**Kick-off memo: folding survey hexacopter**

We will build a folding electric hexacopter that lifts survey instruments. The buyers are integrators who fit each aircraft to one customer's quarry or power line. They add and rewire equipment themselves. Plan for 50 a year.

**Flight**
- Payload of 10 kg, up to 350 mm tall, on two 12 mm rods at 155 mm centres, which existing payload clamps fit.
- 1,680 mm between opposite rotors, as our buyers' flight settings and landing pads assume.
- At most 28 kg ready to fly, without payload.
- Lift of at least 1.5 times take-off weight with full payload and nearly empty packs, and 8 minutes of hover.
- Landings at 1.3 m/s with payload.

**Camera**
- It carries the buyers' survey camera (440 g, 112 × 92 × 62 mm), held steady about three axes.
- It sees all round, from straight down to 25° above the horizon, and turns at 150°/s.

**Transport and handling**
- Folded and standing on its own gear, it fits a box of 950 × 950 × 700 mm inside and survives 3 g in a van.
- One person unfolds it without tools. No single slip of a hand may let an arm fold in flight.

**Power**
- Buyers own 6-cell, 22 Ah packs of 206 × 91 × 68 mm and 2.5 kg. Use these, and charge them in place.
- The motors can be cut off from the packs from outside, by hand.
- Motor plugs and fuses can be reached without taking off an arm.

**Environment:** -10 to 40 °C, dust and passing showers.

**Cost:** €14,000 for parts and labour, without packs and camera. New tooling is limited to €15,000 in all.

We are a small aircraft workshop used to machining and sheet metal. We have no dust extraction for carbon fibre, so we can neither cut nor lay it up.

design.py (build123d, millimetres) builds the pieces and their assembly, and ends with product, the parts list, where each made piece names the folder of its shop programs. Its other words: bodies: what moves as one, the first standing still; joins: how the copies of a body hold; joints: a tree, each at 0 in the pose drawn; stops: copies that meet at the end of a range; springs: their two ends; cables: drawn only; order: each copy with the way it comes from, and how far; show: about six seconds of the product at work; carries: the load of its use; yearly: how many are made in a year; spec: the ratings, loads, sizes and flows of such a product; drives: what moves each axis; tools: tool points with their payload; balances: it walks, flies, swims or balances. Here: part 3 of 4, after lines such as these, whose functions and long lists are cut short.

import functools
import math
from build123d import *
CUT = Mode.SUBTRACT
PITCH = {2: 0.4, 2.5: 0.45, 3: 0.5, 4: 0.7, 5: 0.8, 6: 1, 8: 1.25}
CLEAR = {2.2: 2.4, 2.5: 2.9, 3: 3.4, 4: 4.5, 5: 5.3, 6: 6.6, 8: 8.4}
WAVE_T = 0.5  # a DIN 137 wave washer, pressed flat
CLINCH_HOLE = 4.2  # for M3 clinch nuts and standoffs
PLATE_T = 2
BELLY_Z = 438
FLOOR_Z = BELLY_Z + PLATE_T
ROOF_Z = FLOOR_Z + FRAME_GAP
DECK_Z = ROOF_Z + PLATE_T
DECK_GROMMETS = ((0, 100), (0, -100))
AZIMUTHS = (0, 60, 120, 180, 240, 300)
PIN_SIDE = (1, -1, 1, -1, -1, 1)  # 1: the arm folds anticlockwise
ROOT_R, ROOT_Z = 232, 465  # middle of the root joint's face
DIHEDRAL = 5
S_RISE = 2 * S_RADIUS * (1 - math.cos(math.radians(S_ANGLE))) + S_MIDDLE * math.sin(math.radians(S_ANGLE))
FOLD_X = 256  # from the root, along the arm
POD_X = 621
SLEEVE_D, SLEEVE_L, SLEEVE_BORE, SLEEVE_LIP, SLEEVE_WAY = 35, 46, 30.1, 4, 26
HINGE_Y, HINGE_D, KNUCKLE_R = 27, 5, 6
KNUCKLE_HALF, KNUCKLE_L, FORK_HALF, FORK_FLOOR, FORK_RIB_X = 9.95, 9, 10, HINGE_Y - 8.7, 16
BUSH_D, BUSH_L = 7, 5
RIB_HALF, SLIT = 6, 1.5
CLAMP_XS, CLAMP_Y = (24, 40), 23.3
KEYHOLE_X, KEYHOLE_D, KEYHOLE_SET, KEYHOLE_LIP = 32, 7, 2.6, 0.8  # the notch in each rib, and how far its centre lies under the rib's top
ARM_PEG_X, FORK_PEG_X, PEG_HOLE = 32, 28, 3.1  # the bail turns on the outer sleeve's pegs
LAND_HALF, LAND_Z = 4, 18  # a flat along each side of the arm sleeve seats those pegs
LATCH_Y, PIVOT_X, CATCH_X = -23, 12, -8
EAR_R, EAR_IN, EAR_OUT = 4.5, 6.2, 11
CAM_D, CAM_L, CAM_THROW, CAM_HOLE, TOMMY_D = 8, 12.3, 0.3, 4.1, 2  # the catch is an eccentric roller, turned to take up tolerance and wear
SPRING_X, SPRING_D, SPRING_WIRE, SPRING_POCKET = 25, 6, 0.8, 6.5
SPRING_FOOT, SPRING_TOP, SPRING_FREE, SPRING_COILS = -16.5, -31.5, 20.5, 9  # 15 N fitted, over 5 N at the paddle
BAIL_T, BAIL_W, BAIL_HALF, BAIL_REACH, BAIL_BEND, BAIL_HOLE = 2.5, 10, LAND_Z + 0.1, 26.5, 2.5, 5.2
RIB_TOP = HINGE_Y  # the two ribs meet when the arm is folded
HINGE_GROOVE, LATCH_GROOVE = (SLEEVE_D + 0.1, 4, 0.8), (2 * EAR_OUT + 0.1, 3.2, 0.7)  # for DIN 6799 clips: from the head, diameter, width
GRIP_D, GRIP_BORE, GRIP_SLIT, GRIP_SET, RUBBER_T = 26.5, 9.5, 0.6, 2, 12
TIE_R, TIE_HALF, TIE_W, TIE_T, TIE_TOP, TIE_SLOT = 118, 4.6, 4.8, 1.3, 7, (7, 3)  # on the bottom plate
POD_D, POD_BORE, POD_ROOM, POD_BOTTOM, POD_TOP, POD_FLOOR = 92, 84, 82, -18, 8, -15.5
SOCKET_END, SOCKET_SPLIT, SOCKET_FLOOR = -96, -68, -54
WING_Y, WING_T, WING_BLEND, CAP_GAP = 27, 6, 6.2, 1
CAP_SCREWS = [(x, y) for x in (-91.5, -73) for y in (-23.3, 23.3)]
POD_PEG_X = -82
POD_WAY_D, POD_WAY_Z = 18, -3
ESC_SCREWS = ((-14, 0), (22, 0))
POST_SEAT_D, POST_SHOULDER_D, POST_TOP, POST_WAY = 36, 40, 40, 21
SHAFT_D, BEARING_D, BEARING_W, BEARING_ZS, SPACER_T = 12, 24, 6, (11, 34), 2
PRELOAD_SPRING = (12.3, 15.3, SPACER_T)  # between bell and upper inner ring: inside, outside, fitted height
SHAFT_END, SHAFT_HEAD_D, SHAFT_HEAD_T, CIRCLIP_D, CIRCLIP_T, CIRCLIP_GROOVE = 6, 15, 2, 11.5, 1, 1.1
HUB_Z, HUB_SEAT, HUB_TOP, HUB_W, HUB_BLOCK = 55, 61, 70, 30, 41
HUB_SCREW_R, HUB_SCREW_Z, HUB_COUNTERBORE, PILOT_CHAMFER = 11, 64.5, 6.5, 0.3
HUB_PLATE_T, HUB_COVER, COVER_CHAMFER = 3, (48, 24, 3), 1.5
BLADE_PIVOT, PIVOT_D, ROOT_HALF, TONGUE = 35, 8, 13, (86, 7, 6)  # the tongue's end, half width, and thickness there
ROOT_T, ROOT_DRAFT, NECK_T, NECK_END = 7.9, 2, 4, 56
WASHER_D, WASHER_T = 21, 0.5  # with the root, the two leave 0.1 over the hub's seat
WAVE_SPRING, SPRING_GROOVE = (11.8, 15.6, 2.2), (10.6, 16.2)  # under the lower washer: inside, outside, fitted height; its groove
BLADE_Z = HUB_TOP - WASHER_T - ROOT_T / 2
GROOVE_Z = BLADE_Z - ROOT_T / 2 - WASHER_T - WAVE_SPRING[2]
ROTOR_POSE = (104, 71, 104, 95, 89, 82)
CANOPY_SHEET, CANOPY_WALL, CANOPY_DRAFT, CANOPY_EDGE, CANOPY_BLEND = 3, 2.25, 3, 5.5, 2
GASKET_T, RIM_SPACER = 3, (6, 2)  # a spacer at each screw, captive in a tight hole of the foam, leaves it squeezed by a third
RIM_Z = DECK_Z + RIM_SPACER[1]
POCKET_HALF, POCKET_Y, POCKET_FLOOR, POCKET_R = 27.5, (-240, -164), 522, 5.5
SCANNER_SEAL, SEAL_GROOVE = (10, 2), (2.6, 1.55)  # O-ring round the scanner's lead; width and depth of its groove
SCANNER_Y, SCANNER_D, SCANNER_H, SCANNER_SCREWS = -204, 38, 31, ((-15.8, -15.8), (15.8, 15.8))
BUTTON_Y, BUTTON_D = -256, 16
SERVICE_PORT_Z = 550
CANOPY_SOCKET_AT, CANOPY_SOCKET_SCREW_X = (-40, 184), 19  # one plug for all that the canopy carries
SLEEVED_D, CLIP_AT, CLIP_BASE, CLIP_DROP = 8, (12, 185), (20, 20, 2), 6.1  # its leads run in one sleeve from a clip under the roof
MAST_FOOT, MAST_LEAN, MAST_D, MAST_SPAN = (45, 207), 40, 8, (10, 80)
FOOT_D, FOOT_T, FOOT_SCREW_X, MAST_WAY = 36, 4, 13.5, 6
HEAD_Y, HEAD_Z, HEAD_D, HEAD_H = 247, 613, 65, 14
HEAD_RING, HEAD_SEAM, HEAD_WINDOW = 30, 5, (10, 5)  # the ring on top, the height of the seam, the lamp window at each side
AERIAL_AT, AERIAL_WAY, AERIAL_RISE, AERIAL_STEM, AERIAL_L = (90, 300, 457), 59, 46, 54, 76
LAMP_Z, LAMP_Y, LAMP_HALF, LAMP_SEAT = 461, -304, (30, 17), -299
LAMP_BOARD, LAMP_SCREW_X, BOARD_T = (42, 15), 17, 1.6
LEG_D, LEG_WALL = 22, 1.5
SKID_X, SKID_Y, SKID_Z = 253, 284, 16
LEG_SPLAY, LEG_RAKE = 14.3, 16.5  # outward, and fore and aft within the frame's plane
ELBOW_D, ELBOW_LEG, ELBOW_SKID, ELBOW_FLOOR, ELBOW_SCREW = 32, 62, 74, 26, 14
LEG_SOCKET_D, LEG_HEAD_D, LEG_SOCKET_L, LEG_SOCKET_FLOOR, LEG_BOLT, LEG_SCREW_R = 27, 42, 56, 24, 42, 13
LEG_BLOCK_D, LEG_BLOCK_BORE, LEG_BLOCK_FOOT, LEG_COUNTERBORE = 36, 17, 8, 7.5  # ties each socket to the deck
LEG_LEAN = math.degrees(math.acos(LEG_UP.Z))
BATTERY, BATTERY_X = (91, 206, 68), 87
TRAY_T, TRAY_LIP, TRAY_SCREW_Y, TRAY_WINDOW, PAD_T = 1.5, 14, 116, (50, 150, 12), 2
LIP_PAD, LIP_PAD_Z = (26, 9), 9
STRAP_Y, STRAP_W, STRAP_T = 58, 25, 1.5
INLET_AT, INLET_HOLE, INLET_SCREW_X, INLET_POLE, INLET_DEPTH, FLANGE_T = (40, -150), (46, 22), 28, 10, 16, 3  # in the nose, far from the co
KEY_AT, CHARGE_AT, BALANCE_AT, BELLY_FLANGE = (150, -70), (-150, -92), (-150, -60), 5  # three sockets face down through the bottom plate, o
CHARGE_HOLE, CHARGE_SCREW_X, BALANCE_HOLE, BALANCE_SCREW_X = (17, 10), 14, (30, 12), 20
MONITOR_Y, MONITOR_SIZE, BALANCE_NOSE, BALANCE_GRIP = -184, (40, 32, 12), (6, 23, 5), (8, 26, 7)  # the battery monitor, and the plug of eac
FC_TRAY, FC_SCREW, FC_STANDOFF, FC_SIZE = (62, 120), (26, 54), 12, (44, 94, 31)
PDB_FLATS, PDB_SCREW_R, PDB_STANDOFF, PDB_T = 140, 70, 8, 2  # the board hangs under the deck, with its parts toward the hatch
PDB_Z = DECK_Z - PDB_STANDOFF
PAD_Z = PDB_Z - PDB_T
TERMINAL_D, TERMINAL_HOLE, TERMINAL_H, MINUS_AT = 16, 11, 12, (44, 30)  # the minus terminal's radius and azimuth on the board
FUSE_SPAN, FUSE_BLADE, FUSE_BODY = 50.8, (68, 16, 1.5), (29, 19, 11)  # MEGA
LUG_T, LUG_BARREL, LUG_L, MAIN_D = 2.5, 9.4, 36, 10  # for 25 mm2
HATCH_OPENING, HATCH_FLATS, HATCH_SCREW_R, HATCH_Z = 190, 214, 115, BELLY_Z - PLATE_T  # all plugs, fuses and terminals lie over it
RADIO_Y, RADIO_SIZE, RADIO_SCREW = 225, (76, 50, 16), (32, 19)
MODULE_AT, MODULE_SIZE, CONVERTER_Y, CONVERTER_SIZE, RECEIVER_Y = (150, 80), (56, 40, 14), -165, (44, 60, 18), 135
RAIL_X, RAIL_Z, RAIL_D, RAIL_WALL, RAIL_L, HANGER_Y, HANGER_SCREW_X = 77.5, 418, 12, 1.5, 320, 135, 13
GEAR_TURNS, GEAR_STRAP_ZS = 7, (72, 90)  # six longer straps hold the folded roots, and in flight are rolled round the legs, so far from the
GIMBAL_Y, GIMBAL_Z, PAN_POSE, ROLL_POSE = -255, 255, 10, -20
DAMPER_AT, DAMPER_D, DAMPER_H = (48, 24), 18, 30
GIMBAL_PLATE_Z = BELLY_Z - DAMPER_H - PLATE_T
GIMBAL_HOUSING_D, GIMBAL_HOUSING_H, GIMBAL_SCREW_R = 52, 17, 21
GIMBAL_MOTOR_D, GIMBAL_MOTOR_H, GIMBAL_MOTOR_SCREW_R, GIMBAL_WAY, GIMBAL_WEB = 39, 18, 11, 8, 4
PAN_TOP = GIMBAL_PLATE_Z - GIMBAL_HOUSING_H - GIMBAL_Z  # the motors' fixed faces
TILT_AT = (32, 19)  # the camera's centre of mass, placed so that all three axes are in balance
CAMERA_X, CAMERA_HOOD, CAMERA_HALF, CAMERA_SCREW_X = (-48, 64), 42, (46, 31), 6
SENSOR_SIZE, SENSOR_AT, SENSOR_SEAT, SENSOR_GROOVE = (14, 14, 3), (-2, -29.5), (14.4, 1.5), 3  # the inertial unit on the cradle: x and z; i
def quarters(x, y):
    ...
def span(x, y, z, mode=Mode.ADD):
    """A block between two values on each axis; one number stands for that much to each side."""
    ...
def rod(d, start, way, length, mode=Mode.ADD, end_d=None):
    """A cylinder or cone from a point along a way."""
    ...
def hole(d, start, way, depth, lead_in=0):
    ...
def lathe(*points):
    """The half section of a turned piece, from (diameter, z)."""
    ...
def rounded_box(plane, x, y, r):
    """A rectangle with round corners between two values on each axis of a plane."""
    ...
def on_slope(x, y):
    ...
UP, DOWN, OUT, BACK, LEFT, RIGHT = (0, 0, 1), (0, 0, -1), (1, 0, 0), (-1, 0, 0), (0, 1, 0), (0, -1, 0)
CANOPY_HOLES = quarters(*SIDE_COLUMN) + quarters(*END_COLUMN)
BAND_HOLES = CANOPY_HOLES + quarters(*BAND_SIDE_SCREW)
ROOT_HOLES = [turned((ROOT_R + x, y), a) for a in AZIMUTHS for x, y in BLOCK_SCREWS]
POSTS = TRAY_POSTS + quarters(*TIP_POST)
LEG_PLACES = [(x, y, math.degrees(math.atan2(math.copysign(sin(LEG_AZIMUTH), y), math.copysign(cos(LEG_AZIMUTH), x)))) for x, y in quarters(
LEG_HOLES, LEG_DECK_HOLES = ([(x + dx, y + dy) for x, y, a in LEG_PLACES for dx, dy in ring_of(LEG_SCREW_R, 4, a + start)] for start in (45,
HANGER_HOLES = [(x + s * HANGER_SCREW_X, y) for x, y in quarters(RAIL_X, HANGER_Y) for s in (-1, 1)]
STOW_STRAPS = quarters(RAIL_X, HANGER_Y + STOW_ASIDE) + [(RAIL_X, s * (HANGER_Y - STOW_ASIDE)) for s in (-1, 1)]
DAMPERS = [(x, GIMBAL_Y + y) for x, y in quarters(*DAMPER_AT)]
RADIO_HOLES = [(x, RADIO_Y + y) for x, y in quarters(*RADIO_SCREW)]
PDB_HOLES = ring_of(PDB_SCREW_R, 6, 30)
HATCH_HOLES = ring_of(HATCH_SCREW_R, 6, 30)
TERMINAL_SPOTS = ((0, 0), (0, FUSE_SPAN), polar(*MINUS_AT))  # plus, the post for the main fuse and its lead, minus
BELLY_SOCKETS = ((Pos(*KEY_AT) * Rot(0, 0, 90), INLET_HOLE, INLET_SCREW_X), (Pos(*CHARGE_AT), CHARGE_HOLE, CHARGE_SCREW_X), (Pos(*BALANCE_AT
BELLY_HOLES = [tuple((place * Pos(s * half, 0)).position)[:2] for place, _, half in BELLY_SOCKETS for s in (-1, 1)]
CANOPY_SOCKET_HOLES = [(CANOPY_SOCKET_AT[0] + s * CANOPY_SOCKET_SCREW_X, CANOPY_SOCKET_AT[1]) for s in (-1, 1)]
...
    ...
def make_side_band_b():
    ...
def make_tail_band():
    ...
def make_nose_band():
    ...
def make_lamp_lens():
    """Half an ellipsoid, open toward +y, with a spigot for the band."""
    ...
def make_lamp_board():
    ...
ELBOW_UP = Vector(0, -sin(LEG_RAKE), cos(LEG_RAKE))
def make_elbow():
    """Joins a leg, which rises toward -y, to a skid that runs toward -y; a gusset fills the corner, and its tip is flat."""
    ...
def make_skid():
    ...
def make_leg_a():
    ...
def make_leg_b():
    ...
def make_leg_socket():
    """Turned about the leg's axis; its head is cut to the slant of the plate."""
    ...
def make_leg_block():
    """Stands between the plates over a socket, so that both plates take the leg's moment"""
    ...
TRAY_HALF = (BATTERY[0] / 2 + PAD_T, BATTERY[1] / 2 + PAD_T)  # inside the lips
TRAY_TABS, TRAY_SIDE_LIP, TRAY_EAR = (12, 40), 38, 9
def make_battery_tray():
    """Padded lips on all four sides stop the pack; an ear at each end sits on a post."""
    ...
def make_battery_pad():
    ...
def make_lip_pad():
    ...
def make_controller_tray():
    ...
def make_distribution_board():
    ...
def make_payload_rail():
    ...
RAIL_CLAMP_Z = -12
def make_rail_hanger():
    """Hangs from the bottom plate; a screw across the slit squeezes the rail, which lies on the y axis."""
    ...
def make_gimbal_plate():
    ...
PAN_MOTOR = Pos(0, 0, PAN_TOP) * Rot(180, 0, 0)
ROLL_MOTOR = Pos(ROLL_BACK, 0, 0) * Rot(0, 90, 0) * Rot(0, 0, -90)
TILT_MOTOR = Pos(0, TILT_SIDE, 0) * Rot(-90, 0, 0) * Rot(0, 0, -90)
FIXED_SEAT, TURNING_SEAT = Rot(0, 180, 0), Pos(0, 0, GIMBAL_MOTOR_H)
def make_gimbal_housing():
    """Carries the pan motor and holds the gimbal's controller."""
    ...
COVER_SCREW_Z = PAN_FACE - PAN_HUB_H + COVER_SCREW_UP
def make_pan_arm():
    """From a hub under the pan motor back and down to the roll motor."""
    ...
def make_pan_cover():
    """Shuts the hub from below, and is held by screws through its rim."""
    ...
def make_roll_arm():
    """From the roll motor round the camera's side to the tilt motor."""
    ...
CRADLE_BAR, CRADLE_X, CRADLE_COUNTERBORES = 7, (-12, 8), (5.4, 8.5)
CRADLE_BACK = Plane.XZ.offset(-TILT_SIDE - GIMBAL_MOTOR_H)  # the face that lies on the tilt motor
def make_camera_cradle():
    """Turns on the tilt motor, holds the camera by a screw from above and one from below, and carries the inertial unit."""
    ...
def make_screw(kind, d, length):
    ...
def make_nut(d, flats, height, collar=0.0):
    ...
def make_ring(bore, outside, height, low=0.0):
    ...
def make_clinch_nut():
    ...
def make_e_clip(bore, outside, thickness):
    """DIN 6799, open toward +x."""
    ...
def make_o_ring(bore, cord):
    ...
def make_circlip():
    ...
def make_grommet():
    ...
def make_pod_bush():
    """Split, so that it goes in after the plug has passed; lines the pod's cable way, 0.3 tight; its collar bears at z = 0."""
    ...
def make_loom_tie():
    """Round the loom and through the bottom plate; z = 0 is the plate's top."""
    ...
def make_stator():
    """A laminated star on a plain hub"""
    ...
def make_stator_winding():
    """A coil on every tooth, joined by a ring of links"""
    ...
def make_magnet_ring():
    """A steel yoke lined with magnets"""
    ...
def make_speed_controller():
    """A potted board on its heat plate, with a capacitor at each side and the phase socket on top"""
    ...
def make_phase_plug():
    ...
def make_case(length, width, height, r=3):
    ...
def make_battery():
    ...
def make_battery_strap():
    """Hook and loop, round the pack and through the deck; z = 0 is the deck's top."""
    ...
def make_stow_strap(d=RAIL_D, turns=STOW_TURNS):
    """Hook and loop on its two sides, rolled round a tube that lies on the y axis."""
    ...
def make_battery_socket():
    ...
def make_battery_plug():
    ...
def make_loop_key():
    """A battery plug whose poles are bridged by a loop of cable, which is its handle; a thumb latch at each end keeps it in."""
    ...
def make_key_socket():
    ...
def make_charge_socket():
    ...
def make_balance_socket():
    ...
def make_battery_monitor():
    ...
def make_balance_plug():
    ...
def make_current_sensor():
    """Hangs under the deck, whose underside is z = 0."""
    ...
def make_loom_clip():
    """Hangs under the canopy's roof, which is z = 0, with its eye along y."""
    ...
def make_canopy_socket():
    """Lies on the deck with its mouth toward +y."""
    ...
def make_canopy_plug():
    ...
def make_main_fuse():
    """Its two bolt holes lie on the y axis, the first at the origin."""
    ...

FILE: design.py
def make_pod_socket():
    """AMASS XT60PW, lying on the board with its keyed mouth toward +x."""
    with BuildPart() as socket:
        span((-14.2, 0), 7.75, (0, 8.2))
        extrude(xt60_nose(0), amount=-8, mode=CUT)
    return socket.part


def xt60_nose(x):
    with BuildSketch(Plane.YZ.offset(x)) as nose:
        Polygon((-6.8, 1), (4.8, 1), (6.8, 3), (6.8, 5.2), (4.8, 7.2), (-6.8, 7.2), align=None)
    return nose.sketch


def make_pod_plug():
    with BuildPart() as plug:
        span((0, 14), 7.75, (0, 8.2))
        extrude(xt60_nose(0), amount=-8)
    return plug.part


def make_power_terminal():
    with BuildPart() as terminal:
        revolve(lathe((8, -PDB_T - 1), (TERMINAL_HOLE - 0.1, -PDB_T - 1), (TERMINAL_HOLE - 0.1, 0), (TERMINAL_D, 0), (TERMINAL_D, TERMINAL_H), (8, TERMINAL_H)), Axis.Z)
    return terminal.part


def make_cable_lug():
    """Its barrel points toward +x."""
    with BuildPart() as lug:
        with BuildSketch():
            Circle(TERMINAL_D / 2)
            Rectangle(LUG_L / 2, LUG_BARREL + 2, align=(Align.MIN, Align.CENTER))
            Circle(CLEAR[8] / 2, mode=CUT)
        extrude(amount=LUG_T)
        rod(LUG_BARREL, (14, 0, LUG_BARREL / 2 + 0.3), OUT, LUG_L - 14)
    return lug.part


def make_flight_controller():
    with BuildPart() as controller:
        extrude(rounded_box(Plane.XY, FC_SIZE[0] / 2, FC_SIZE[1] / 2, 5), amount=16)
        extrude(rounded_box(Plane.XY, 19, 19, 3), amount=FC_SIZE[2])
    return controller.part


def make_radio():
    with BuildPart() as radio:
        extrude(rounded_box(Plane.XY, RADIO_SIZE[0] / 2, RADIO_SIZE[1] / 2, 4), amount=RADIO_SIZE[2])
        with Locations((0, 0, RADIO_SIZE[2])):
            with GridLocations(6, 0, 9, 1):
                Box(3, 40, 6, mode=CUT)
        for x, y in quarters(*RADIO_SCREW):
            hole(3, (x, y, 0), UP, 6)
    return radio.part


def make_satellite_head():
    with BuildPart() as head:
        revolve(lathe((0, 0), (HEAD_D - 8, 0), (HEAD_D, 4), (HEAD_D, HEAD_H - 4), (HEAD_D - 6, HEAD_H - 1), (HEAD_D - 24, HEAD_H), (0, HEAD_H)), Axis.Z)
        groove(HEAD_D - 1, HEAD_D + 1, HEAD_SEAM, HEAD_SEAM + 0.6)
        groove(HEAD_RING, HEAD_RING + 1.6, HEAD_H - 0.5, HEAD_H)
        for s in (-1, 1):
            span((s * (HEAD_D / 2 - HEAD_WINDOW[0]), s * HEAD_D), HEAD_WINDOW[1] / 2, (HEAD_H - 2, HEAD_H), CUT)
            span((s * (HEAD_D / 2 - 1), s * HEAD_D), HEAD_WINDOW[1], (HEAD_SEAM - 2, HEAD_H), CUT)
    return head.part


def make_aerial_socket():
    """Bulkhead socket along z; its flange bears at z = 0."""
    with BuildPart() as socket:
        rod(9, (0, 0, 0), DOWN, 4)
        rod(6, (0, 0, 0), UP, 16)
    return socket.part


def make_aerial():
    """A stem along z, a knuckle, and a flat paddle that rises toward +y."""
    with BuildPart() as aerial:
        rod(10, (0, 0, 0), UP, AERIAL_STEM - 10)
        with BuildSketch(Plane.YZ):
            with Locations(Pos(0, AERIAL_STEM - 10) * Rot(0, 0, 90 - AERIAL_RISE) * Pos(AERIAL_L / 2 - 4, 0)):
                SlotOverall(AERIAL_L + 8, 14)
        extrude(amount=3, both=True)
        hole(6, (0, 0, 0), UP, 7)
    return aerial.part


def make_scanner():
    with BuildPart() as scanner:
        extrude(rounded_box(Plane.XY, SCANNER_D / 2 + 0.3, SCANNER_D / 2 + 0.3, 3), amount=3)
        revolve(lathe((0, 0), (SCANNER_D, 0), (SCANNER_D, 12), (SCANNER_D - 3, 12), (SCANNER_D - 3, 14), (SCANNER_D, 14), (SCANNER_D, SCANNER_H - 2), (SCANNER_D - 4, SCANNER_H), (0, SCANNER_H)), Axis.Z)
        for x, y in SCANNER_SCREWS:
            hole(2.5, (x, y, 0), UP, 3)
    return scanner.part


def make_service_socket():
    with BuildPart() as socket:
        span(5.1, (-2.5, 10), 2.6)
        for s in (-1, 1):
            hole(2, (s * 2.5, -2.5, 0), LEFT, 5)
    return socket.part


def make_arming_button():
    with BuildPart() as button:
        revolve(lathe((0, -18), (BUTTON_D - 2, -18), (BUTTON_D - 2, -11), (BUTTON_D, -11), (BUTTON_D, 0), (23, 0), (23, 2), (19, 4), (15, 4), (14, 6), (8, 7.5), (0, 8)), Axis.Z)
    return button.part


def make_damper():
    with BuildPart() as damper:
        revolve(lathe((0, 0), (12, 0), (12, 5), (DAMPER_D, 11), (DAMPER_D, DAMPER_H - 11), (12, DAMPER_H - 5), (12, DAMPER_H), (0, DAMPER_H)), Axis.Z)
        hole(3, (0, 0, 0), UP, 6)
        hole(3, (0, 0, DAMPER_H), DOWN, 6)
    return damper.part


def make_gimbal_stator():
    """The fixed half, with the encoder and the slip ring's brushes."""
    with BuildPart() as stator:
        revolve(lathe((6, 0), (GIMBAL_MOTOR_D, 0), (GIMBAL_MOTOR_D, 7), (32, 7), (32, 12), (6, 12)), Axis.Z)
        for x, y in MOTOR_HOLES:
            hole(2.5, (-x, y, 0), UP, 5)
    return stator.part


def make_gimbal_rotor():
    with BuildPart() as rotor:
        revolve(lathe((0, 2), (5.95, 2), (5.95, 12.05), (33, 12.05), (33, 7.5), (GIMBAL_MOTOR_D, 7.5), (GIMBAL_MOTOR_D, GIMBAL_MOTOR_H), (0, GIMBAL_MOTOR_H)), Axis.Z)
        for x, y in MOTOR_HOLES:
            hole(2.5, (x, y, GIMBAL_MOTOR_H), DOWN, 5)
    return rotor.part

def make_camera_body():
    """A finned case; behind the cradle the fins run all round."""
    front = CAMERA_X[1] - CAMERA_HOOD
    with BuildPart() as body:
        extrude(rounded_box(Plane.YZ.offset(CAMERA_X[0]), *CAMERA_HALF, 9), amount=front - CAMERA_X[0])
        with BuildSketch(*[Plane.YZ.offset(front - 4 - 4.5 * k) for k in range(14)]):
            Rectangle(100, 100)
            RectangleRounded(2 * CAMERA_HALF[0] - 6, 2 * CAMERA_HALF[1] - 6, 6, mode=CUT)
        extrude(amount=2, mode=CUT)
        span((CRADLE_X[0] - 2, front), 25, CAMERA_HALF[1])
        for s in (-1, 1):
            hole(4, (CAMERA_SCREW_X, 0, s * CAMERA_HALF[1]), (0, 0, -s), 8)
    return body.part


def make_camera_front():
    """The hood, with a thermal and a daylight lens, and a round window in its side."""
    start = CAMERA_X[1] - CAMERA_HOOD
    with BuildPart() as front:
        extrude(rounded_box(Plane.YZ.offset(start), *CAMERA_HALF, 3), amount=CAMERA_HOOD)
        for y, d in ((-20, 34), (22, 26)):
            hole(d, (CAMERA_X[1], y, 0), BACK, 6, 2)
            rod(d - 8, (CAMERA_X[1] - 6, y, 0), OUT, 2)
        hole(22, (start + 14, -CAMERA_HALF[0], 16), LEFT, 2)
        rod(12, (start + 14, 2 - CAMERA_HALF[0], 16), RIGHT, 1.5)
    return front.part


# ---------------------------------------------------------------- where everything lies

FLIP = Rot(180, 0, 0)
ARMS = range(len(AZIMUTHS))
BLOCKS = [Rot(0, 0, a) * Pos(ROOT_R, 0, ROOT_Z) for a in AZIMUTHS]
ARM_AT = [block * Rot(0, -DIHEDRAL, 0) for block in BLOCKS]
ROOTS = [arm * Rot(-90, 0, 0) for arm in ARM_AT]
OUTER_AT = [arm * Pos(FOLD_X, 0, S_RISE) for arm in ARM_AT]
SIDES = [Location() if side > 0 else FLIP for side in PIN_SIDE]
FOLDS = [outer * side for outer, side in zip(OUTER_AT, SIDES)]
HINGES = ROOTS + FOLDS
HEADS_UP = [Location()] * len(ROOTS) + SIDES  # the pins' heads lie on top, whichever way an arm folds
PODS = [arm * Pos(POD_X, 0, S_RISE) for arm in ARM_AT]
ROTORS = [pod * Rot(0, 0, a) for pod, a in zip(PODS, ROTOR_POSE)]
BLADES = [rotor * Rot(0, 0, a) for rotor in ROTORS for a in (0, 180)]
CLAMPED = [(hinge, 1) for hinge in HINGES] + [(fold, -1) for fold in FOLDS]  # every sleeve, and the way that it points
CORNERS = [Pos(sx * SKID_X, sy * SKID_Y, SKID_Z) * Rot(0, -sx * LEG_SPLAY, 0) * Rot(0, 0, 0 if sy > 0 else 180) for sx, sy in quarters(1, 1)]
LEGS = [corner * Rot(LEG_RAKE, 0, 0) for corner in CORNERS]
GEAR_STRAPS = [leg * Pos(0, 0, z) * Rot(90, 0, 0) for legs, z in zip((LEGS, LEGS[:2]), GEAR_STRAP_ZS) for leg in legs]  # the rear legs carry two each
LEG_SOCKETS = [Pos(x, y, BELLY_Z) * Rot(0, 0, a) * Rot(0, -LEG_LEAN, 0) for x, y, a in LEG_PLACES]
SKIDS = [Pos(s * SKID_X, 0, SKID_Z) * Rot(0, -s * LEG_SPLAY, 0) for s in (1, -1)]
MAST_FEET = [on_slope(s * MAST_FOOT[0], MAST_FOOT[1]) for s in (-1, 1)]
MAST_BASES = [Pos(foot.position) for foot in MAST_FEET]
AERIALS = [Pos(s * AERIAL_AT[0], *AERIAL_AT[1:]) * Rot(0, 0, s * (AERIAL_WAY - 90) + 180) * Rot(90, 0, 0) for s in (-1, 1)]
BATTERIES = [Pos(s * BATTERY_X, 0, DECK_Z) for s in (-1, 1)]
LIPS = [Rot(0, 0, a) * Pos(half, s * sum(TRAY_TABS) / 2 - s * inward, LIP_PAD_Z) * Rot(0, 0, -90) * Rot(90, 0, 0) for half, inward, ways in ((TRAY_HALF[0], 2, (0, 180)), (TRAY_HALF[1], 0, (90, 270))) for a in ways for s in (-1, 1)]
HANGERS = [Pos(x, y, RAIL_Z) * Rot(0, 0, 0 if x < 0 else 180) for x, y in quarters(RAIL_X, HANGER_Y)]
BOARD = Pos(0, 0, PDB_Z) * FLIP
SPOKES = [Rot(0, 0, a) for a in AZIMUTHS]
OUTLETS = [spoke * Pos(PDB_FLATS / 2, 0, PAD_Z) * FLIP for spoke in SPOKES]
TERMINALS = [BOARD * Pos(x, y, PDB_T) for x, y in TERMINAL_SPOTS]
FUSE = TERMINALS[0] * Pos(0, 0, TERMINAL_H)
LUGS = [TERMINALS[1] * Pos(0, 0, TERMINAL_H + FUSE_BLADE[2]), TERMINALS[2] * Pos(0, 0, TERMINAL_H)]  # side by side, toward the key
TERMINAL_TOPS = [FUSE * Pos(0, 0, FUSE_BLADE[2])] + [lug * Pos(0, 0, LUG_T) for lug in LUGS]
KEY, CHARGE, BALANCE = (Pos(0, 0, FLOOR_Z) * place * FLIP for place, _, _ in BELLY_SOCKETS)
MONITOR = Pos(0, MONITOR_Y, DECK_Z)
BALANCE_PLUGS = [MONITOR * Rot(0, 0, a) for a in (180, 0)]
CANOPY_SOCKET = Pos(*CANOPY_SOCKET_AT, DECK_Z)
CLIP = on_slope(*CLIP_AT) * Pos(0, 0, -CANOPY_WALL)
MODULES = [(s * MODULE_AT[0], MODULE_AT[1]) for s in (-1, 1)]
BAIL_PIVOTS = [fold * up * Pos(ARM_PEG_X, 0) for fold in FOLDS for up in (Location(), FLIP)]
GRIP_XS = (-SLEEVE_LIP - RUBBER_T, OUTER_TUBE_END - GRIP_SET - RUBBER_T)  # from the mid-arm joint: the outer end of each tube
LAMP = Pos(0, LAMP_SEAT, LAMP_Z) * Rot(90, 0, 0)
BUTTON = on_slope(0, BUTTON_Y)
FC_Z = ROOF_Z + FC_STANDOFF
GIMBAL = Pos(0, GIMBAL_Y, GIMBAL_Z)
PAN = GIMBAL * Rot(0, 0, PAN_POSE)
ROLL = PAN * Rot(ROLL_POSE, 0, 0)
TILT = ROLL * Pos(*TILT_AT)
STATORS = [GIMBAL * PAN_MOTOR, PAN * ROLL_MOTOR, TILT * TILT_MOTOR]
GIMBAL_ROTORS = [PAN * PAN_MOTOR, ROLL * ROLL_MOTOR, TILT * TILT_MOTOR]
COVER_SCREWS = [PAN * Rot(0, 0, a) * Pos(GIMBAL_MOTOR_D / 2, 0, COVER_SCREW_Z) * Rot(0, 90, 0) for a in COVER_SCREW_WAYS]


def from_above(places, z):
    return [Pos(x, y, z) for x, y in places]


def from_below(places, z):
    return [Pos(x, y, z) * FLIP for x, y in places]


if __name__ == "__main__":
    post, block, arm_sleeve, fork_sleeve, lever, spring, bail = make_frame_post(), make_root_block(), make_arm_sleeve(), make_fork_sleeve(), make_latch_lever(), make_latch_spring(), make_safety_bail()
    latch_pin, hinge_pin, e_clip, bush, wave_washer = make_latch_pin(), make_hinge_pin(), make_e_clip(HINGE_GROOVE[1], 9, 0.7), make_ring(HINGE_D, BUSH_D, BUSH_L), make_ring(5.3, 10, WAVE_T)
    latch_clip, large_wave_washer, blade_spring, rim_spacer = make_e_clip(LATCH_GROOVE[1], 7, 0.6), make_ring(8.4, 16, WAVE_T), make_ring(*WAVE_SPRING), make_ring(3.2, *RIM_SPACER)
    inner_tube, outer_tube, pod_base, cap, controller = make_inner_tube(), make_outer_tube(), make_pod_base(), make_clamp_cap(), make_speed_controller()
    carrier, stator, winding, magnets, bell, shaft = make_motor_carrier(), make_stator(), make_stator_winding(), make_magnet_ring(), make_motor_bell(), make_motor_shaft()
    outer_ring, inner_ring, spacer, circlip = make_ring(15.9, BEARING_D, BEARING_W), make_ring(SHAFT_D, 15.8, BEARING_W), make_bearing_spacer(), make_circlip()
    hub, hub_plate, blade_ccw, blade_cw, blade_washer, pivot_bush = make_hub(), make_hub_plate(), make_blade_ccw(), make_blade_cw(), make_blade_washer(), make_pivot_bush()
    catch_cam, preload_spring, stow_strap, gear_strap = make_catch_cam(), make_ring(*PRELOAD_SPRING), make_stow_strap(), make_stow_strap(LEG_D, GEAR_TURNS)
    band_a, band_b, insert, grommet = make_side_band_a(), make_side_band_b(), make_ring(3, 4, 5, -5), make_grommet()
    elbow, skid, leg_a, leg_b, leg_socket, rail, hanger = make_elbow(), make_skid(), make_leg_a(), make_leg_b(), make_leg_socket(), make_payload_rail(), make_rail_hanger()
    mast_foot, mast, head_seat, head, aerial, aerial_socket = make_mast_foot(), make_mast(), make_head_seat(), make_satellite_head(), make_aerial(), make_aerial_socket()
    pad, lip_pad, pod_bush, phase_plug, leg_block, module = make_battery_pad(), make_lip_pad(), make_pod_bush(), make_phase_plug(), make_leg_block(), make_case(*MODULE_SIZE)
    bail_bush, catch, grip, tie, tang, hub_cover = make_bail_bush(), make_stow_catch(), make_loom_grip(), make_loom_tie(), make_blade_tang(), make_hub_cover()
    tray, battery, strap, battery_socket, battery_plug, clinch_nut = make_battery_tray(), make_battery(), make_battery_strap(), make_battery_socket(), make_battery_plug(), make_clinch_nut()
    pod_socket, pod_plug, terminal, lug, balance_plug = make_pod_socket(), make_pod_plug(), make_power_terminal(), make_cable_lug(), make_balance_plug()
    board_standoff, tray_standoff = make_ring(3, CLINCH_HOLE, PDB_STANDOFF), make_ring(3, CLINCH_HOLE, FC_STANDOFF)
    damper, gimbal_stator, gimbal_rotor = make_damper(), make_gimbal_stator(), make_gimbal_rotor()
    m3x4, m3x5, m3x6, m3x8, m3x12, m4x8, m4x10, m4x25, m4x35, m5x25, m8x12, m2_5x8, m2_5x6 = (make_screw("button", *size) for size in ((3, 4), (3, 5), (3, 6), (3, 8), (3, 12), (4, 8), (4, 10), (4, 25), (4, 35), (5, 25), (8, 12), (2.5, 8), (2.5, 6)))
    cap_m3x12, cap_m3x16, cap_m3x30, cap_m4x16 = (make_screw("cap", *size) for size in ((3, 12), (3, 16), (3, 30), (4, 16)))
    tapping, small_tapping = (make_screw("pan", *size) for size in ((2.9, 9.5), (2.2, 9.5)))
    m3_nut, m4_nut, m5_nut, aerial_nut = make_nut(3, 5.5, 2.4, 1.6), make_nut(4, 7, 3.2, 1.8), make_nut(5, 8, 4.7, 1.5), make_nut(6, 10, 3.2)

    assembly = Compound(children=[
        Pos(0, 0, BELLY_Z) * make_bottom_plate(),  # Bottom plate-1
        Pos(0, 0, ROOF_Z) * make_deck(),  # Deck-1
        *[place * post for place in from_above(POSTS, FLOOR_Z)],  # Frame post
        *[place * m4x10 for place in from_below(POSTS, BELLY_Z) + from_above(POSTS[:4], DECK_Z + TRAY_T) + from_above(POSTS[4:], DECK_Z)],  # Post screw
        *[place * block for place in BLOCKS],  # Root block
        *[place * m4x8 for place in from_below(ROOT_HOLES, BELLY_Z) + from_above(ROOT_HOLES, DECK_Z)],  # Root screw
        *[place * grommet for place in [Pos(0, GIMBAL_Y, BELLY_Z)] + from_above(DECK_GROMMETS, ROOF_Z)],  # Grommet
        *[hinge * arm_sleeve for hinge in HINGES],  # Arm sleeve
        *[fold * fork_sleeve for fold in FOLDS],  # Fork sleeve
        *[hinge * Pos(0, HINGE_Y, z) * bush for hinge in HINGES for z in (-KNUCKLE_HALF, KNUCKLE_HALF - BUSH_L)],  # Hinge bush
        *[hinge * Pos(0, HINGE_Y) * up * Pos(0, 0, SLEEVE_D / 2) * hinge_pin for hinge, up in zip(HINGES, HEADS_UP)],  # Hinge pin
        *[hinge * Pos(0, HINGE_Y) * up * Pos(0, 0, SLEEVE_D / 2 - HINGE_GROOVE[0] - 0.75) * e_clip for hinge, up in zip(HINGES, HEADS_UP)],  # Hinge clip
        *[hinge * Pos(PIVOT_X, LATCH_Y) * lever for hinge in HINGES],  # Latch lever
        *[hinge * Pos(SPRING_X, SPRING_FOOT) * Rot(90, 0, 0) * spring for hinge in HINGES],  # Latch spring
        *[hinge * Pos(PIVOT_X, LATCH_Y) * up * Pos(0, 0, EAR_OUT) * latch_pin for hinge, up in zip(HINGES, HEADS_UP)],  # Latch pin
        *[hinge * Pos(PIVOT_X, LATCH_Y) * Rot(0, 0, 90) * up * Pos(0, 0, EAR_OUT - LATCH_GROOVE[0] - 0.65) * latch_clip for hinge, up in zip(HINGES, HEADS_UP)],  # Latch clip
        *[hinge * Pos(CATCH_X, LATCH_Y - CAM_THROW) * Pos((up * Pos(0, 0, EAR_IN - CAM_L / 2)).position) * catch_cam for hinge, up in zip(HINGES, HEADS_UP)],  # Catch cam
        *[hinge * Pos(CATCH_X, LATCH_Y) * up * Pos(0, 0, EAR_OUT) * m4x25 for hinge, up in zip(HINGES, HEADS_UP)],  # Catch screw
        *[hinge * Pos(way * x, CLAMP_Y, RIB_HALF) * cap_m3x12 for hinge, way in CLAMPED for x in CLAMP_XS],  # Clamp screw
        *[hinge * up * Pos(x, 0, z) * m3x5 for hinges, x, z in ((ROOTS, ARM_PEG_X, LAND_Z), (FOLDS, -FORK_PEG_X, SLEEVE_D / 2)) for hinge in hinges for up in (Location(), FLIP)],  # Peg screw
        *[fold * Pos(-KEYHOLE_X, RIB_TOP, -RUBBER_T / 2) * catch for fold in FOLDS],  # Stow catch
        *[fold * Pos(ARM_PEG_X, 0) * bail for fold in FOLDS],  # Safety bail
        *[pivot * Pos(0, 0, LAND_Z) * bail_bush for pivot in BAIL_PIVOTS],  # Bail bush
        *[pivot * Pos(0, 0, BAIL_HALF + BAIL_T) * wave_washer for pivot in BAIL_PIVOTS],  # Bail washer
        *[pivot * Pos(0, 0, LAND_Z + BAIL_BUSH_H) * m3x8 for pivot in BAIL_PIVOTS],  # Bail screw
        *[arm * inner_tube for arm in ARM_AT],  # Inner tube
        *[outer * outer_tube for outer in OUTER_AT],  # Outer tube
        *[outer * Pos(x, 0) * Rot(0, 90, 0) * grip for outer in OUTER_AT for x in GRIP_XS],  # Loom grip
        *[spoke * Pos(TIE_R, 0, FLOOR_Z) * tie for spoke in SPOKES],  # Loom tie
        *[pod * pod_base for pod in PODS],  # Pod base
        *[pod * Pos(SOCKET_FLOOR, 0, POD_WAY_Z) * Rot(0, 90, 0) * pod_bush for pod in PODS],  # Pod bush
        *[pod * cap for pod in PODS],  # Clamp cap
        *[pod * place * cap_m3x12 for pod in PODS for place in from_below(CAP_SCREWS, -WING_T)],  # Cap screw
        *[pod * Pos(POD_PEG_X, 0, -SLEEVE_D / 2) * FLIP * m3x4 for pod in PODS],  # Pod peg
        *[pod * controller for pod in PODS],  # Speed controller
        *[pod * phase_plug for pod in PODS],  # Phase plug
        *[pod * place * m3x6 for pod in PODS for place in from_below(ESC_SCREWS, POD_BOTTOM)],  # Controller screw
        *[pod * carrier for pod in PODS],  # Motor carrier
        *[pod * place * cap_m3x30 for pod in PODS for place in from_below(POD_HOLES, POD_BOTTOM)],  # Pod screw
        *[pod * stator for pod in PODS],  # Stator
        *[pod * winding for pod in PODS],  # Stator winding
        *[pod * Pos(0, 0, z) * outer_ring for pod in PODS for z in BEARING_ZS],  # Bearing outer ring
        *[rotor * Pos(0, 0, z) * inner_ring for rotor in ROTORS for z in BEARING_ZS],  # Bearing inner ring
        *[rotor * Pos(0, 0, POST_TOP) * preload_spring for rotor in ROTORS],  # Preload spring
        *[rotor * Pos(0, 0, CIRCLIP_Z + CIRCLIP_T) * spacer for rotor in ROTORS],  # Bearing spacer
        *[rotor * Pos(0, 0, CIRCLIP_Z) * circlip for rotor in ROTORS],  # Shaft circlip
        *[rotor * shaft for rotor in ROTORS],  # Motor shaft
        *[rotor * bell for rotor in ROTORS],  # Motor bell
        *[rotor * magnets for rotor in ROTORS],  # Magnet ring
        *[rotor * hub for rotor in ROTORS],  # Hub
        *[rotor * place * cap_m3x16 for rotor in ROTORS for place in from_above(HUB_HOLES, HUB_SCREW_Z)],  # Hub screw
        *[rotor * Pos(0, 0, HUB_TOP) * hub_plate for rotor in ROTORS],  # Hub plate
        *[rotor * Pos(0, 0, HUB_TOP + HUB_PLATE_T) * hub_cover for rotor in ROTORS],  # Hub cover
        *[blade * Pos(BLADE_PIVOT, 0, z) * blade_washer for blade in BLADES for z in (BLADE_Z - ROOT_T / 2 - WASHER_T, BLADE_Z + ROOT_T / 2)],  # Blade washer
        *[blade * Pos(BLADE_PIVOT, 0, GROOVE_Z) * blade_spring for blade in BLADES],  # Blade spring
        *[blade * Pos(BLADE_PIVOT, 0) * pivot_bush for blade in BLADES],  # Pivot bush
        *[blade * Pos(BLADE_PIVOT, 0, HUB_TOP + HUB_PLATE_T) * m5x25 for blade in BLADES],  # Blade screw
        *[blade * Pos(BLADE_PIVOT, 0, HUB_Z) * FLIP * m5_nut for blade in BLADES],  # Blade nut
        *[blade * Pos(0, 0, BLADE_Z) * tang for blade in BLADES],  # Blade tang
        *[blade * Pos(0, 0, BLADE_Z) * blade_ccw for k, blade in enumerate(BLADES) if k % 4 < 2],  # Blade CCW
        *[blade * Pos(0, 0, BLADE_Z) * blade_cw for k, blade in enumerate(BLADES) if k % 4 > 1],  # Blade CW
        *[Rot(0, 0, a) * band_a for a in (0, 180)],  # Side band A
        *[Rot(0, 0, a) * band_b for a in (0, 180)],  # Side band B
        make_tail_band(),  # Tail band-1
        make_nose_band(),  # Nose band-1
        *[place * insert for place in from_above(CANOPY_HOLES, ROOF_Z)],  # Band insert
        *[place * tapping for place in from_below(BAND_HOLES, BELLY_Z)],  # Band screw
        LAMP * make_lamp_board(),  # Lamp board-1
        *[LAMP * Pos(s * LAMP_SCREW_X, 0, BOARD_T) * small_tapping for s in (-1, 1)],  # Lamp screw
        Pos(0, LAMP_Y, LAMP_Z) * make_lamp_lens(),  # Lamp lens-1
        *[place * Pos(0, 0, -6) * aerial_socket for place in AERIALS],  # Aerial socket
        *[place * Pos(0, 0, 1) * aerial_nut for place in AERIALS],  # Aerial nut
        *[place * Pos(0, 0, 4.2) * aerial for place in AERIALS],  # Aerial
        Pos(0, 0, DECK_Z) * make_canopy_gasket(),  # Canopy gasket-1
        *[place * rim_spacer for place in from_above(CANOPY_HOLES, DECK_Z)],  # Rim spacer
        make_canopy(),  # Canopy-1
        *[place * m3x12 for place in from_above(CANOPY_HOLES, RIM_Z + CANOPY_WALL)],  # Canopy screw
        make_scanner_pocket(),  # Scanner pocket-1
        Pos(0, SCANNER_Y, POCKET_FLOOR - SEAL_GROOVE[1] / 2) * make_o_ring(*SCANNER_SEAL),  # Scanner seal-1
        Pos(0, SCANNER_Y, POCKET_FLOOR) * make_scanner(),  # Scanner-1
        *[Pos(x, SCANNER_Y + y, POCKET_FLOOR + 3) * small_tapping for x, y in SCANNER_SCREWS],  # Scanner screw
        Pos(0, POCKET_Y[1] - 2, SERVICE_PORT_Z) * make_service_socket(),  # Service socket-1
        BUTTON * make_arming_button(),  # Arming button-1
        BUTTON * Pos(0, 0, -CANOPY_WALL) * FLIP * make_nut(BUTTON_D, 18, 3),  # Button nut-1
        *[foot * mast_foot for foot in MAST_FEET],  # Mast foot
        *[foot * Pos(s * FOOT_SCREW_X, 0, FOOT_T) * m3x12 for foot in MAST_FEET for s in (-1, 1)],  # Foot screw
        *[foot * Pos(s * FOOT_SCREW_X, 0, -CANOPY_WALL) * FLIP * m3_nut for foot in MAST_FEET for s in (-1, 1)],  # Foot nut
        *[base * Rot(-MAST_LEAN, 0, 0) * mast for base in MAST_BASES],  # Mast
        *[base * head_seat for base in MAST_BASES],  # Head seat
        *[Pos(s * MAST_FOOT[0], HEAD_Y, HEAD_Z) * head for s in (-1, 1)],  # Satellite head
        *[corner * elbow for corner in CORNERS],  # Elbow
        *[place * skid for place in SKIDS],  # Skid
        *[leg * leg_a for leg in LEGS[0::2]],  # Leg A
        *[leg * leg_b for leg in LEGS[1::2]],  # Leg B
        *[corner * Pos(way * (length - ELBOW_SCREW)) * Rot(0, a, 0) * Pos(0, 0, ELBOW_D / 2) * tapping for corner in CORNERS for way, length in ((Vector(RIGHT), ELBOW_SKID), (ELBOW_UP, ELBOW_LEG)) for a in (90, -90)],  # Elbow screw
        *[place * leg_socket for place in LEG_SOCKETS],  # Leg socket
        *[place * Pos(0, LEG_SOCKET_D / 2, -LEG_BOLT) * Rot(-90, 0, 0) * m4x35 for place in LEG_SOCKETS],  # Leg bolt
        *[place * Pos(0, -LEG_SOCKET_D / 2, -LEG_BOLT) * Rot(90, 0, 0) * m4_nut for place in LEG_SOCKETS],  # Leg nut
        *[Pos(x, y, FLOOR_Z) * Rot(0, 0, a) * leg_block for x, y, a in LEG_PLACES],  # Leg block
        *[place * cap_m4x16 for place in from_above(LEG_HOLES, FLOOR_Z + LEG_BLOCK_FOOT)],  # Socket screw
        *[place * m4x8 for place in from_above(LEG_DECK_HOLES, DECK_Z)],  # Block screw
        *[place * hanger for place in HANGERS],  # Rail hanger
        *[Pos(s * RAIL_X, 0, RAIL_Z) * rail for s in (1, -1)],  # Payload rail
        *[place * Pos(-5, 0, RAIL_CLAMP_Z) * Rot(0, -90, 0) * cap_m3x16 for place in HANGERS],  # Rail screw
        *[place * Pos(5, 0, RAIL_CLAMP_Z) * Rot(0, 90, 0) * m3_nut for place in HANGERS],  # Rail nut
        *[place * tapping for place in from_above(HANGER_HOLES, FLOOR_Z)],  # Hanger screw
        *[place * stow_strap for place in from_above(STOW_STRAPS, RAIL_Z)],  # Stow strap
        *[place * gear_strap for place in GEAR_STRAPS],  # Gear strap
        Pos(0, 0, HATCH_Z) * make_board_hatch(),  # Board hatch-1
        *[place * m3x6 for place in from_below(HATCH_HOLES, HATCH_Z)],  # Hatch screw
        *[place * board_standoff for place in from_above(PDB_HOLES, PDB_Z)],  # Board standoff
        BOARD * make_distribution_board(),  # Distribution board-1
        *[place * m3x6 for place in from_below(PDB_HOLES, PAD_Z)],  # Board screw
        *[place * pod_socket for place in OUTLETS],  # Pod socket
        *[place * pod_plug for place in OUTLETS],  # Pod plug
        *[place * terminal for place in TERMINALS],  # Power terminal
        FUSE * make_main_fuse(),  # Main fuse-1
        *[place * lug for place in LUGS],  # Cable lug
        *[place * large_wave_washer for place in TERMINAL_TOPS],  # Terminal washer
        *[place * Pos(0, 0, WAVE_T) * m8x12 for place in TERMINAL_TOPS],  # Terminal screw
        *[place * module for place in from_above(MODULES, FLOOR_Z)],  # Power module
        Pos(0, CONVERTER_Y, FLOOR_Z) * make_case(*CONVERTER_SIZE),  # Converter-1
        Pos(0, RADIO_Y, FLOOR_Z) * make_radio(),  # Radio-1
        *[place * m3x6 for place in from_below(RADIO_HOLES, BELLY_Z)],  # Radio screw
        Pos(0, RECEIVER_Y, DECK_Z) * make_case(46, 26, 12),  # Receiver-1
        *[place * tray_standoff for place in from_above(quarters(*FC_SCREW), ROOF_Z)],  # Tray standoff

        Pos(0, 0, FC_Z) * make_controller_tray(),  # Controller tray-1
        *[place * m3x6 for place in from_above(quarters(*FC_SCREW), FC_Z + TRAY_T)],  # Tray screw
        Pos(0, 0, FC_Z + TRAY_T) * make_flight_controller(),  # Flight controller-1
        *[place * tray for place in BATTERIES],  # Battery tray
        *[place * Pos(0, 0, TRAY_T) * pad for place in BATTERIES],  # Battery pad
        *[place * lip * lip_pad for place in BATTERIES for lip in LIPS],  # Lip pad
        *[place * Pos(0, 0, TRAY_T + PAD_T) * battery for place in BATTERIES],  # Battery
        *[place * Pos(0, s * STRAP_Y) * strap for place in BATTERIES for s in (-1, 1)],  # Battery strap
        *[place * clinch_nut for place in from_above(HATCH_HOLES, FLOOR_Z) + from_below(INLET_HOLES + CANOPY_SOCKET_HOLES, ROOF_Z)],  # Clinch nut
        KEY * make_key_socket(),  # Key socket-1
        KEY * make_loop_key(),  # Loop key-1
        CHARGE * make_charge_socket(),  # Charge socket-1
        BALANCE * make_balance_socket(),  # Balance socket-1
        *[place * m3x6 for place in from_below(BELLY_HOLES, BELLY_Z)],  # Belly screw
        MONITOR * make_battery_monitor(),  # Battery monitor-1
        *[place * balance_plug for place in BALANCE_PLUGS],  # Balance plug
        Pos(0, INLET_AT[1], ROOF_Z) * make_current_sensor(),  # Current sensor-1
        CLIP * make_loom_clip(),  # Loom clip-1
        CANOPY_SOCKET * make_canopy_socket(),  # Canopy socket-1
        CANOPY_SOCKET * make_canopy_plug(),  # Canopy plug-1
        *[place * battery_socket for place in from_above(INLETS, DECK_Z)],  # Battery socket
        *[place * m3x8 for place in from_above(INLET_HOLES + CANOPY_SOCKET_HOLES, DECK_Z + FLANGE_T)],  # Inlet screw
        *[place * battery_plug for place in from_above(INLETS, DECK_Z)],  # Battery plug
        *[place * damper for place in from_above(DAMPERS, BELLY_Z - DAMPER_H)],  # Damper
        *[place * m3x6 for place in from_above(DAMPERS, FLOOR_Z) + from_below(DAMPERS, GIMBAL_PLATE_Z)],  # Damper screw
        Pos(0, GIMBAL_Y, GIMBAL_PLATE_Z) * make_gimbal_plate(),  # Gimbal plate-1
        GIMBAL * make_gimbal_housing(),  # Gimbal housing-1
        *[Pos(x, GIMBAL_Y + y, GIMBAL_PLATE_Z + PLATE_T) * tapping for x, y in HOUSING_HOLES],  # Housing screw
        GIMBAL * Pos(0, 0, PAN_TOP + GIMBAL_HOUSING_H - 8) * make_case(26, 26, 8, 5),  # Gimbal controller-1
        *[place * gimbal_stator for place in STATORS],  # Gimbal stator
        *[place * gimbal_rotor for place in GIMBAL_ROTORS],  # Gimbal rotor
        *[place * Pos(x, y, GIMBAL_WEB) * m2_5x8 for place in [s * FIXED_SEAT for s in STATORS] + [r * TURNING_SEAT for r in GIMBAL_ROTORS[:2]] for x, y in MOTOR_HOLES],  # Gimbal screw
        *[GIMBAL_ROTORS[2] * TURNING_SEAT * Pos(x, y, 2) * m2_5x6 for x, y in MOTOR_HOLES],  # Cradle screw
        PAN * make_pan_arm(),  # Pan arm-1
        PAN * make_pan_cover(),  # Pan cover-1
        *[place * small_tapping for place in COVER_SCREWS],  # Cover screw
        ROLL * make_roll_arm(),  # Roll arm-1
        TILT * make_camera_cradle(),  # Camera cradle-1
        TILT * CRADLE_BACK.location * Pos(*SENSOR_AT, -SENSOR_SEAT[1]) * make_case(*SENSOR_SIZE, 2),  # Gimbal sensor-1
        TILT * make_camera_body(),  # Camera body-1
        TILT * make_camera_front(),  # Camera front-1
        *[TILT * up * Pos(CAMERA_SCREW_X, 0, CAMERA_HALF[1] + GIMBAL_WEB) * m4x10 for up in (Location(), FLIP)],  # Camera screw
    ])


# ---------------------------------------------------------------- the product

def at(place, x=0.0, y=0.0, z=0.0):
    return [round(v, 3) for v in (place * Pos(x, y, z)).position]


def toward(place, way):
    return [round(v, 6) for v in (place * Pos(*way)).position - place.position]


def of(name, k, each=1):
    """The copies of a piece that belong to the k-th arm, hinge or corner."""
    return [f"{name}-{k * each + n + 1}" for n in range(each)]


def one(name, k=0):
    return f"{name}-{k + 1}"


def blade_name(b):
    return one("Blade CW" if b % 4 > 1 else "Blade CCW", b // 4 * 2 + b % 2)


def made(name, material, finish, **more):
    return {name: {"folder": name.lower().replace(" ", "_"), "material": material, "finish": finish, **more}}


def unit(name, bought, material, finish, grams, **more):
    return {name: {"bought": bought, "material": material, "finish": finish, "grams": grams, **more}}


def standard(bought, *names, finish="stainless steel"):
    return {name: {"bought": bought, "finish": finish} for name in names}


def thread(d, start, end, male=False, pitch=None):
    return {"male": male, "d": d, "pitch": pitch or PITCH[d], "from": list(start), "to": list(end)}


def flange_threads(half):
    return [thread(3, (s * half, 0, 0), (s * half, 0, -BELLY_FLANGE)) for s in (-1, 1)]


ALU, HARD_ALU, SHEET_ALU, STAINLESS, PIN_STEEL = "aluminium 6061-T6", "aluminium 7075-T6", "aluminium 5052-H32", "stainless steel 303", "stainless steel 420"
ANODISED, CARBON, BLACK, GREEN = "#1c1c1e anodised", "#2b2927 paint", "#202022 plastic", "#5fb832 plastic"
MOTOR = "frameless outrunner motor kit 7820, 100 KV, 24 slots, 28 poles, 50 V, 60 A peak"
GIMBAL_MOTOR = "hollow-shaft brushless gimbal motor 3506, 12 V 1 A, 0.1 N m, with encoder and slip ring"
CAMERA = "thermal and daylight survey camera, 12 V 10 W, Ethernet video output"
MAIN_SOCKET = "anti-spark panel socket, 2 poles of 10 mm, 180 A, 400 A peak"

PIECES = {
    **made("Bottom plate", HARD_ALU, CARBON), **made("Deck", HARD_ALU, CARBON), **made("Board hatch", HARD_ALU, CARBON), **made("Frame post", ALU, ANODISED),
    **made("Root block", HARD_ALU, ANODISED), **made("Arm sleeve", HARD_ALU, ANODISED), **made("Fork sleeve", HARD_ALU, ANODISED), **made("Latch lever", HARD_ALU, ANODISED),
    **made("Latch spring", "stainless steel 304", "stainless steel"), **made("Latch pin", PIN_STEEL, "stainless steel"), **made("Hinge pin", PIN_STEEL, "stainless steel"), **made("Safety bail", "stainless steel 304", "blackened steel"),
    **made("Catch cam", PIN_STEEL, "stainless steel"), **made("Pivot bush", PIN_STEEL, "stainless steel"), **made("Bail bush", STAINLESS, "blackened steel"), **made("Stow catch", "rubber EPDM", "black rubber"), **made("Loom grip", "rubber EPDM", "black rubber"),
    **made("Inner tube", ALU, CARBON), **made("Outer tube", ALU, CARBON), **made("Pod base", ALU, ANODISED), **made("Clamp cap", ALU, ANODISED),
    **made("Motor carrier", ALU, ANODISED), **made("Motor bell", ALU, ANODISED), **made("Motor shaft", STAINLESS, "stainless steel"), **made("Bearing spacer", STAINLESS, "stainless steel"),
    **made("Hub", HARD_ALU, ANODISED), **made("Hub plate", HARD_ALU, ANODISED), **made("Blade CCW", "PA6-GF30", "#35312e plastic"), **made("Blade CW", "PA6-GF30", "#35312e plastic"), **made("Blade washer", "acetal (POM)", BLACK),
    **made("Blade tang", HARD_ALU, ANODISED), **made("Hub cover", "acetal (POM)", BLACK), **made("Leg block", ALU, ANODISED),
    **made("Canopy", "ASA", "#2d2b29 plastic"), **made("Canopy gasket", "foam", "black rubber"), **made("Scanner pocket", "PA12", "#17b548 plastic"),
    **made("Side band A", "PA12", GREEN), **made("Side band B", "PA12", GREEN), **made("Tail band", "PA12", GREEN), **made("Nose band", "PA12", GREEN),
    **made("Lamp lens", "resin", "clear"), **made("Lamp board", "FR4", "white plastic"), **made("Distribution board", "FR4", "green plastic"),
    **made("Mast foot", "PA12", BLACK), **made("Mast", ALU, CARBON), **made("Head seat", "PA12", BLACK),
    **made("Elbow", "PA12", "#2a2c30 plastic"), **made("Skid", HARD_ALU, CARBON), **made("Leg A", HARD_ALU, CARBON), **made("Leg B", HARD_ALU, CARBON), **made("Leg socket", ALU, ANODISED),
    **made("Battery tray", SHEET_ALU, ANODISED), **made("Battery pad", "foam", "black rubber"), **made("Lip pad", "foam", "black rubber"), **made("Controller tray", SHEET_ALU, ANODISED), **made("Payload rail", ALU, CARBON), **made("Rail hanger", "PA12", BLACK),
    **made("Gimbal plate", HARD_ALU, CARBON), **made("Gimbal housing", "PA12", BLACK), **made("Pan arm", ALU, ANODISED), **made("Pan cover", "PA12", BLACK), **made("Roll arm", ALU, ANODISED), **made("Camera cradle", ALU, ANODISED),
    **standard("ISO7380 M3x4", "Pod peg", finish="blackened steel"), **standard("ISO7380 M3x5", "Peg screw", finish="blackened steel"), **standard("ISO7380 M3x8", "Bail screw", finish="blackened steel"),
    **standard("ISO7380 M3x6", "Controller screw", "Board screw", "Radio screw", "Tray screw", "Damper screw", "Hatch screw", "Belly screw"), **standard("ISO7380 M3x8", "Inlet screw"), **standard("ISO7380 M3x12", "Canopy screw", "Foot screw"),
    **standard("ISO7380 M4x8", "Root screw", "Block screw"), **standard("ISO7380 M4x10", "Post screw", "Camera screw"), **standard("ISO7380 M4x35", "Leg bolt"), **standard("ISO7380 M8x12", "Terminal screw"),
    **standard("ISO7380 M4x25", "Catch screw"), **standard("ISO7380 M5x25", "Blade screw"), **standard("ISO7380 M2.5x8", "Gimbal screw"), **standard("ISO7380 M2.5x6", "Cradle screw"),
    **standard("ISO4762 M3x12", "Clamp screw", "Cap screw"), **standard("ISO4762 M3x16", "Hub screw", "Rail screw"), **standard("ISO4762 M3x30", "Pod screw"), **standard("ISO4762 M4x16", "Socket screw", finish="blackened steel"),
    **standard("TAPPING 2.9x9.5", "Band screw", "Hanger screw", "Housing screw", "Elbow screw"), **standard("TAPPING 2.2x9.5", "Lamp screw", "Scanner screw", "Cover screw"),
    **standard("ISO10511 M3", "Foot nut", "Rail nut"), **standard("ISO10511 M4", "Leg nut"), **standard("ISO7040 M5", "Blade nut"), **standard("ISO4035 M6x0.75", "Aerial nut", finish="brass"),
    **standard("DIN6799 4", "Hinge clip"), **standard("DIN6799 3.2", "Latch clip"), **standard("DIN137 M5", "Bail washer"), **standard("DIN137 M8", "Terminal washer"),
    **standard("ORING 10x2", "Scanner seal", finish="black rubber"), **standard("INSERT M3x5", "Band insert", finish="brass"), **standard("CLINCH M3", "Clinch nut"),
    **standard(f"STANDOFF M3x{PDB_STANDOFF}", "Board standoff"), **standard(f"STANDOFF M3x{FC_STANDOFF}", "Tray standoff"), **standard("BEARING 6901", "Bearing outer ring", "Bearing inner ring"),
    **unit("Hinge bush", "wrapped composite bush 5 x 7 x 5", "mild steel strip with sintered bronze and PTFE lining", "tin-plated steel", 0.71),
    **unit("Shaft circlip", "shaft circlip DIN 471 12 x 1, groove 11.5 x 1.1", "spring steel", "blackened spring steel", 0.5, flexible=True),
    **unit("Blade spring", "crest-to-crest wave spring for bore 16 and shaft 11, free 5, 50 N at 2.2", "stainless spring steel 17-7", "stainless steel", 0.45),
    **unit("Preload spring", "crest-to-crest wave spring for bore 16 and shaft 12, free 5, 80 N at 2", "stainless spring steel 17-7", "stainless steel", 0.4),
    **unit("Stow strap", "hook and loop strap 16 x 300 mm", "fabric", "black plastic", 4, flexible=True),
    **unit("Gear strap", "hook and loop strap 16 x 700 mm", "fabric", "black plastic", 9, flexible=True),
    **unit("Grommet", "rubber grommet for a 25 mm hole, 25 x 19, 2 mm panel", "rubber", "black rubber", 3, flexible=True),
    **unit("Rim spacer", "round spacer M3 x 2, bore 3.2, outside 6, nylon", "PA6", "black plastic", 0.046),
    **unit("Pod bush", "split rubber cable bush for an 18 mm hole, bore 16", "rubber", "black rubber", 0.5), **unit("Loom tie", "cable tie 4.8 mm", "PA6", "black plastic", 0.45, flexible=True),
    **unit("Phase plug", "plug AMASS MR60, 3 poles, 60 A", "PA6", "yellow plastic", 6),
    **unit("Stator", MOTOR, "electrical steel", "steel", 250), **unit("Stator winding", MOTOR, "copper", "copper", 130), **unit("Magnet ring", MOTOR, "steel and neodymium magnets", "nickel", 120),
    **unit("Speed controller", "brushless speed controller 12S 80 A, potted, CAN", "aluminium", "#30343a plastic", 60, threads=[thread(3, (x, y, POD_FLOOR), (x, y, POD_FLOOR + 5)) for x, y in ESC_SCREWS]),
    **unit("Battery", "lithium polymer battery 6S 22.2 V 22 Ah 25C, with charge protection board, balance lead and thermistor", "lithium polymer", "#33363c plastic", 2500),
    **unit("Battery strap", "hook and loop battery strap 25 mm", "fabric", "black plastic", 8, flexible=True),
    **unit("Battery socket", MAIN_SOCKET, "PA6", "black plastic", 45), **unit("Battery plug", "anti-spark plug, 2 poles of 10 mm, 180 A, 400 A peak", "PA6", "black plastic", 40),
    **unit("Key socket", f"rear-mounted {MAIN_SOCKET}", "PA6", "black plastic", 45, threads=flange_threads(INLET_SCREW_X)), **unit("Loop key", "latching anti-spark loop key, 2 bridged poles of 10 mm, 180 A, 400 A peak", "PA6", "red plastic", 70),
    **unit("Charge socket", "panel socket XT60, shrouded, with a 30 A 58 V fuse", "PA6", "black plastic", 12, threads=flange_threads(CHARGE_SCREW_X)),
    **unit("Balance socket", "sealed panel socket, 17 poles, 3 A", "PA6", "black plastic", 12, threads=flange_threads(BALANCE_SCREW_X)), **unit("Balance plug", "keyed balance plug, 9 poles, 3 A", "PA6", "white plastic", 2),
    **unit("Battery monitor", "battery monitor for two 6S packs in series, 60 V, every cell and two thermistors, fused balance outlet, CAN", "ABS", "black plastic", 22),
    **unit("Current sensor", "Hall current sensor 400 A, 5 V, for a 10 mm cable", "PA6", "blue plastic", 14), **unit("Loom clip", "self-adhesive cable clip for 8 mm", "PA6", "black plastic", 1.4),
    **unit("Canopy socket", "latching panel socket, 16 poles, 3 A", "PA6", "black plastic", 6), **unit("Canopy plug", "latching plug, 16 poles, 3 A", "PA6", "black plastic", 4),
    **unit("Main fuse", "bolt-down fuse MEGA 300 A 70 V, slow", "copper", "tin", 15),
    **unit("Pod socket", "board socket AMASS XT60PW-M, 60 A", "PA6", "yellow plastic", 4), **unit("Pod plug", "plug AMASS XT60-F, 60 A", "PA6", "yellow plastic", 4),
    **unit("Power terminal", "solder-in power terminal M8, 400 A", "brass", "tin", 16, threads=[thread(8, (0, 0, TERMINAL_H), (0, 0, -PDB_T - 1))]), **unit("Cable lug", "crimp cable lug M8, 25 mm2", "copper", "tin", 12),
    **unit("Power module", "power module 60 V to 5 V 3 A, with voltage sensing", "aluminium", "black plastic", 40), **unit("Converter", "potted step-down converter 20 to 60 V in, 12 V 8 A out, short-circuit proof", "aluminium", "dark grey paint", 85),
    **unit("Flight controller", "flight controller 5 V 2 W, two supply inputs, three inertial units, barometer", "aluminium", "#e2701d plastic", 75), **unit("Receiver", "remote control receiver 5 V 0.5 W", "ABS", "black plastic", 15),
    **unit("Radio", "video and data radio 12 V 8 W, Ethernet video input", "aluminium", "dark grey paint", 95, threads=[thread(3, (x, y, 0), (x, y, 6)) for x, y in quarters(*RADIO_SCREW)]),
    **unit("Satellite head", "satellite receiver with compass, 65 mm, 5 V 0.5 W", "ABS", "#2c2e2e plastic", 35),
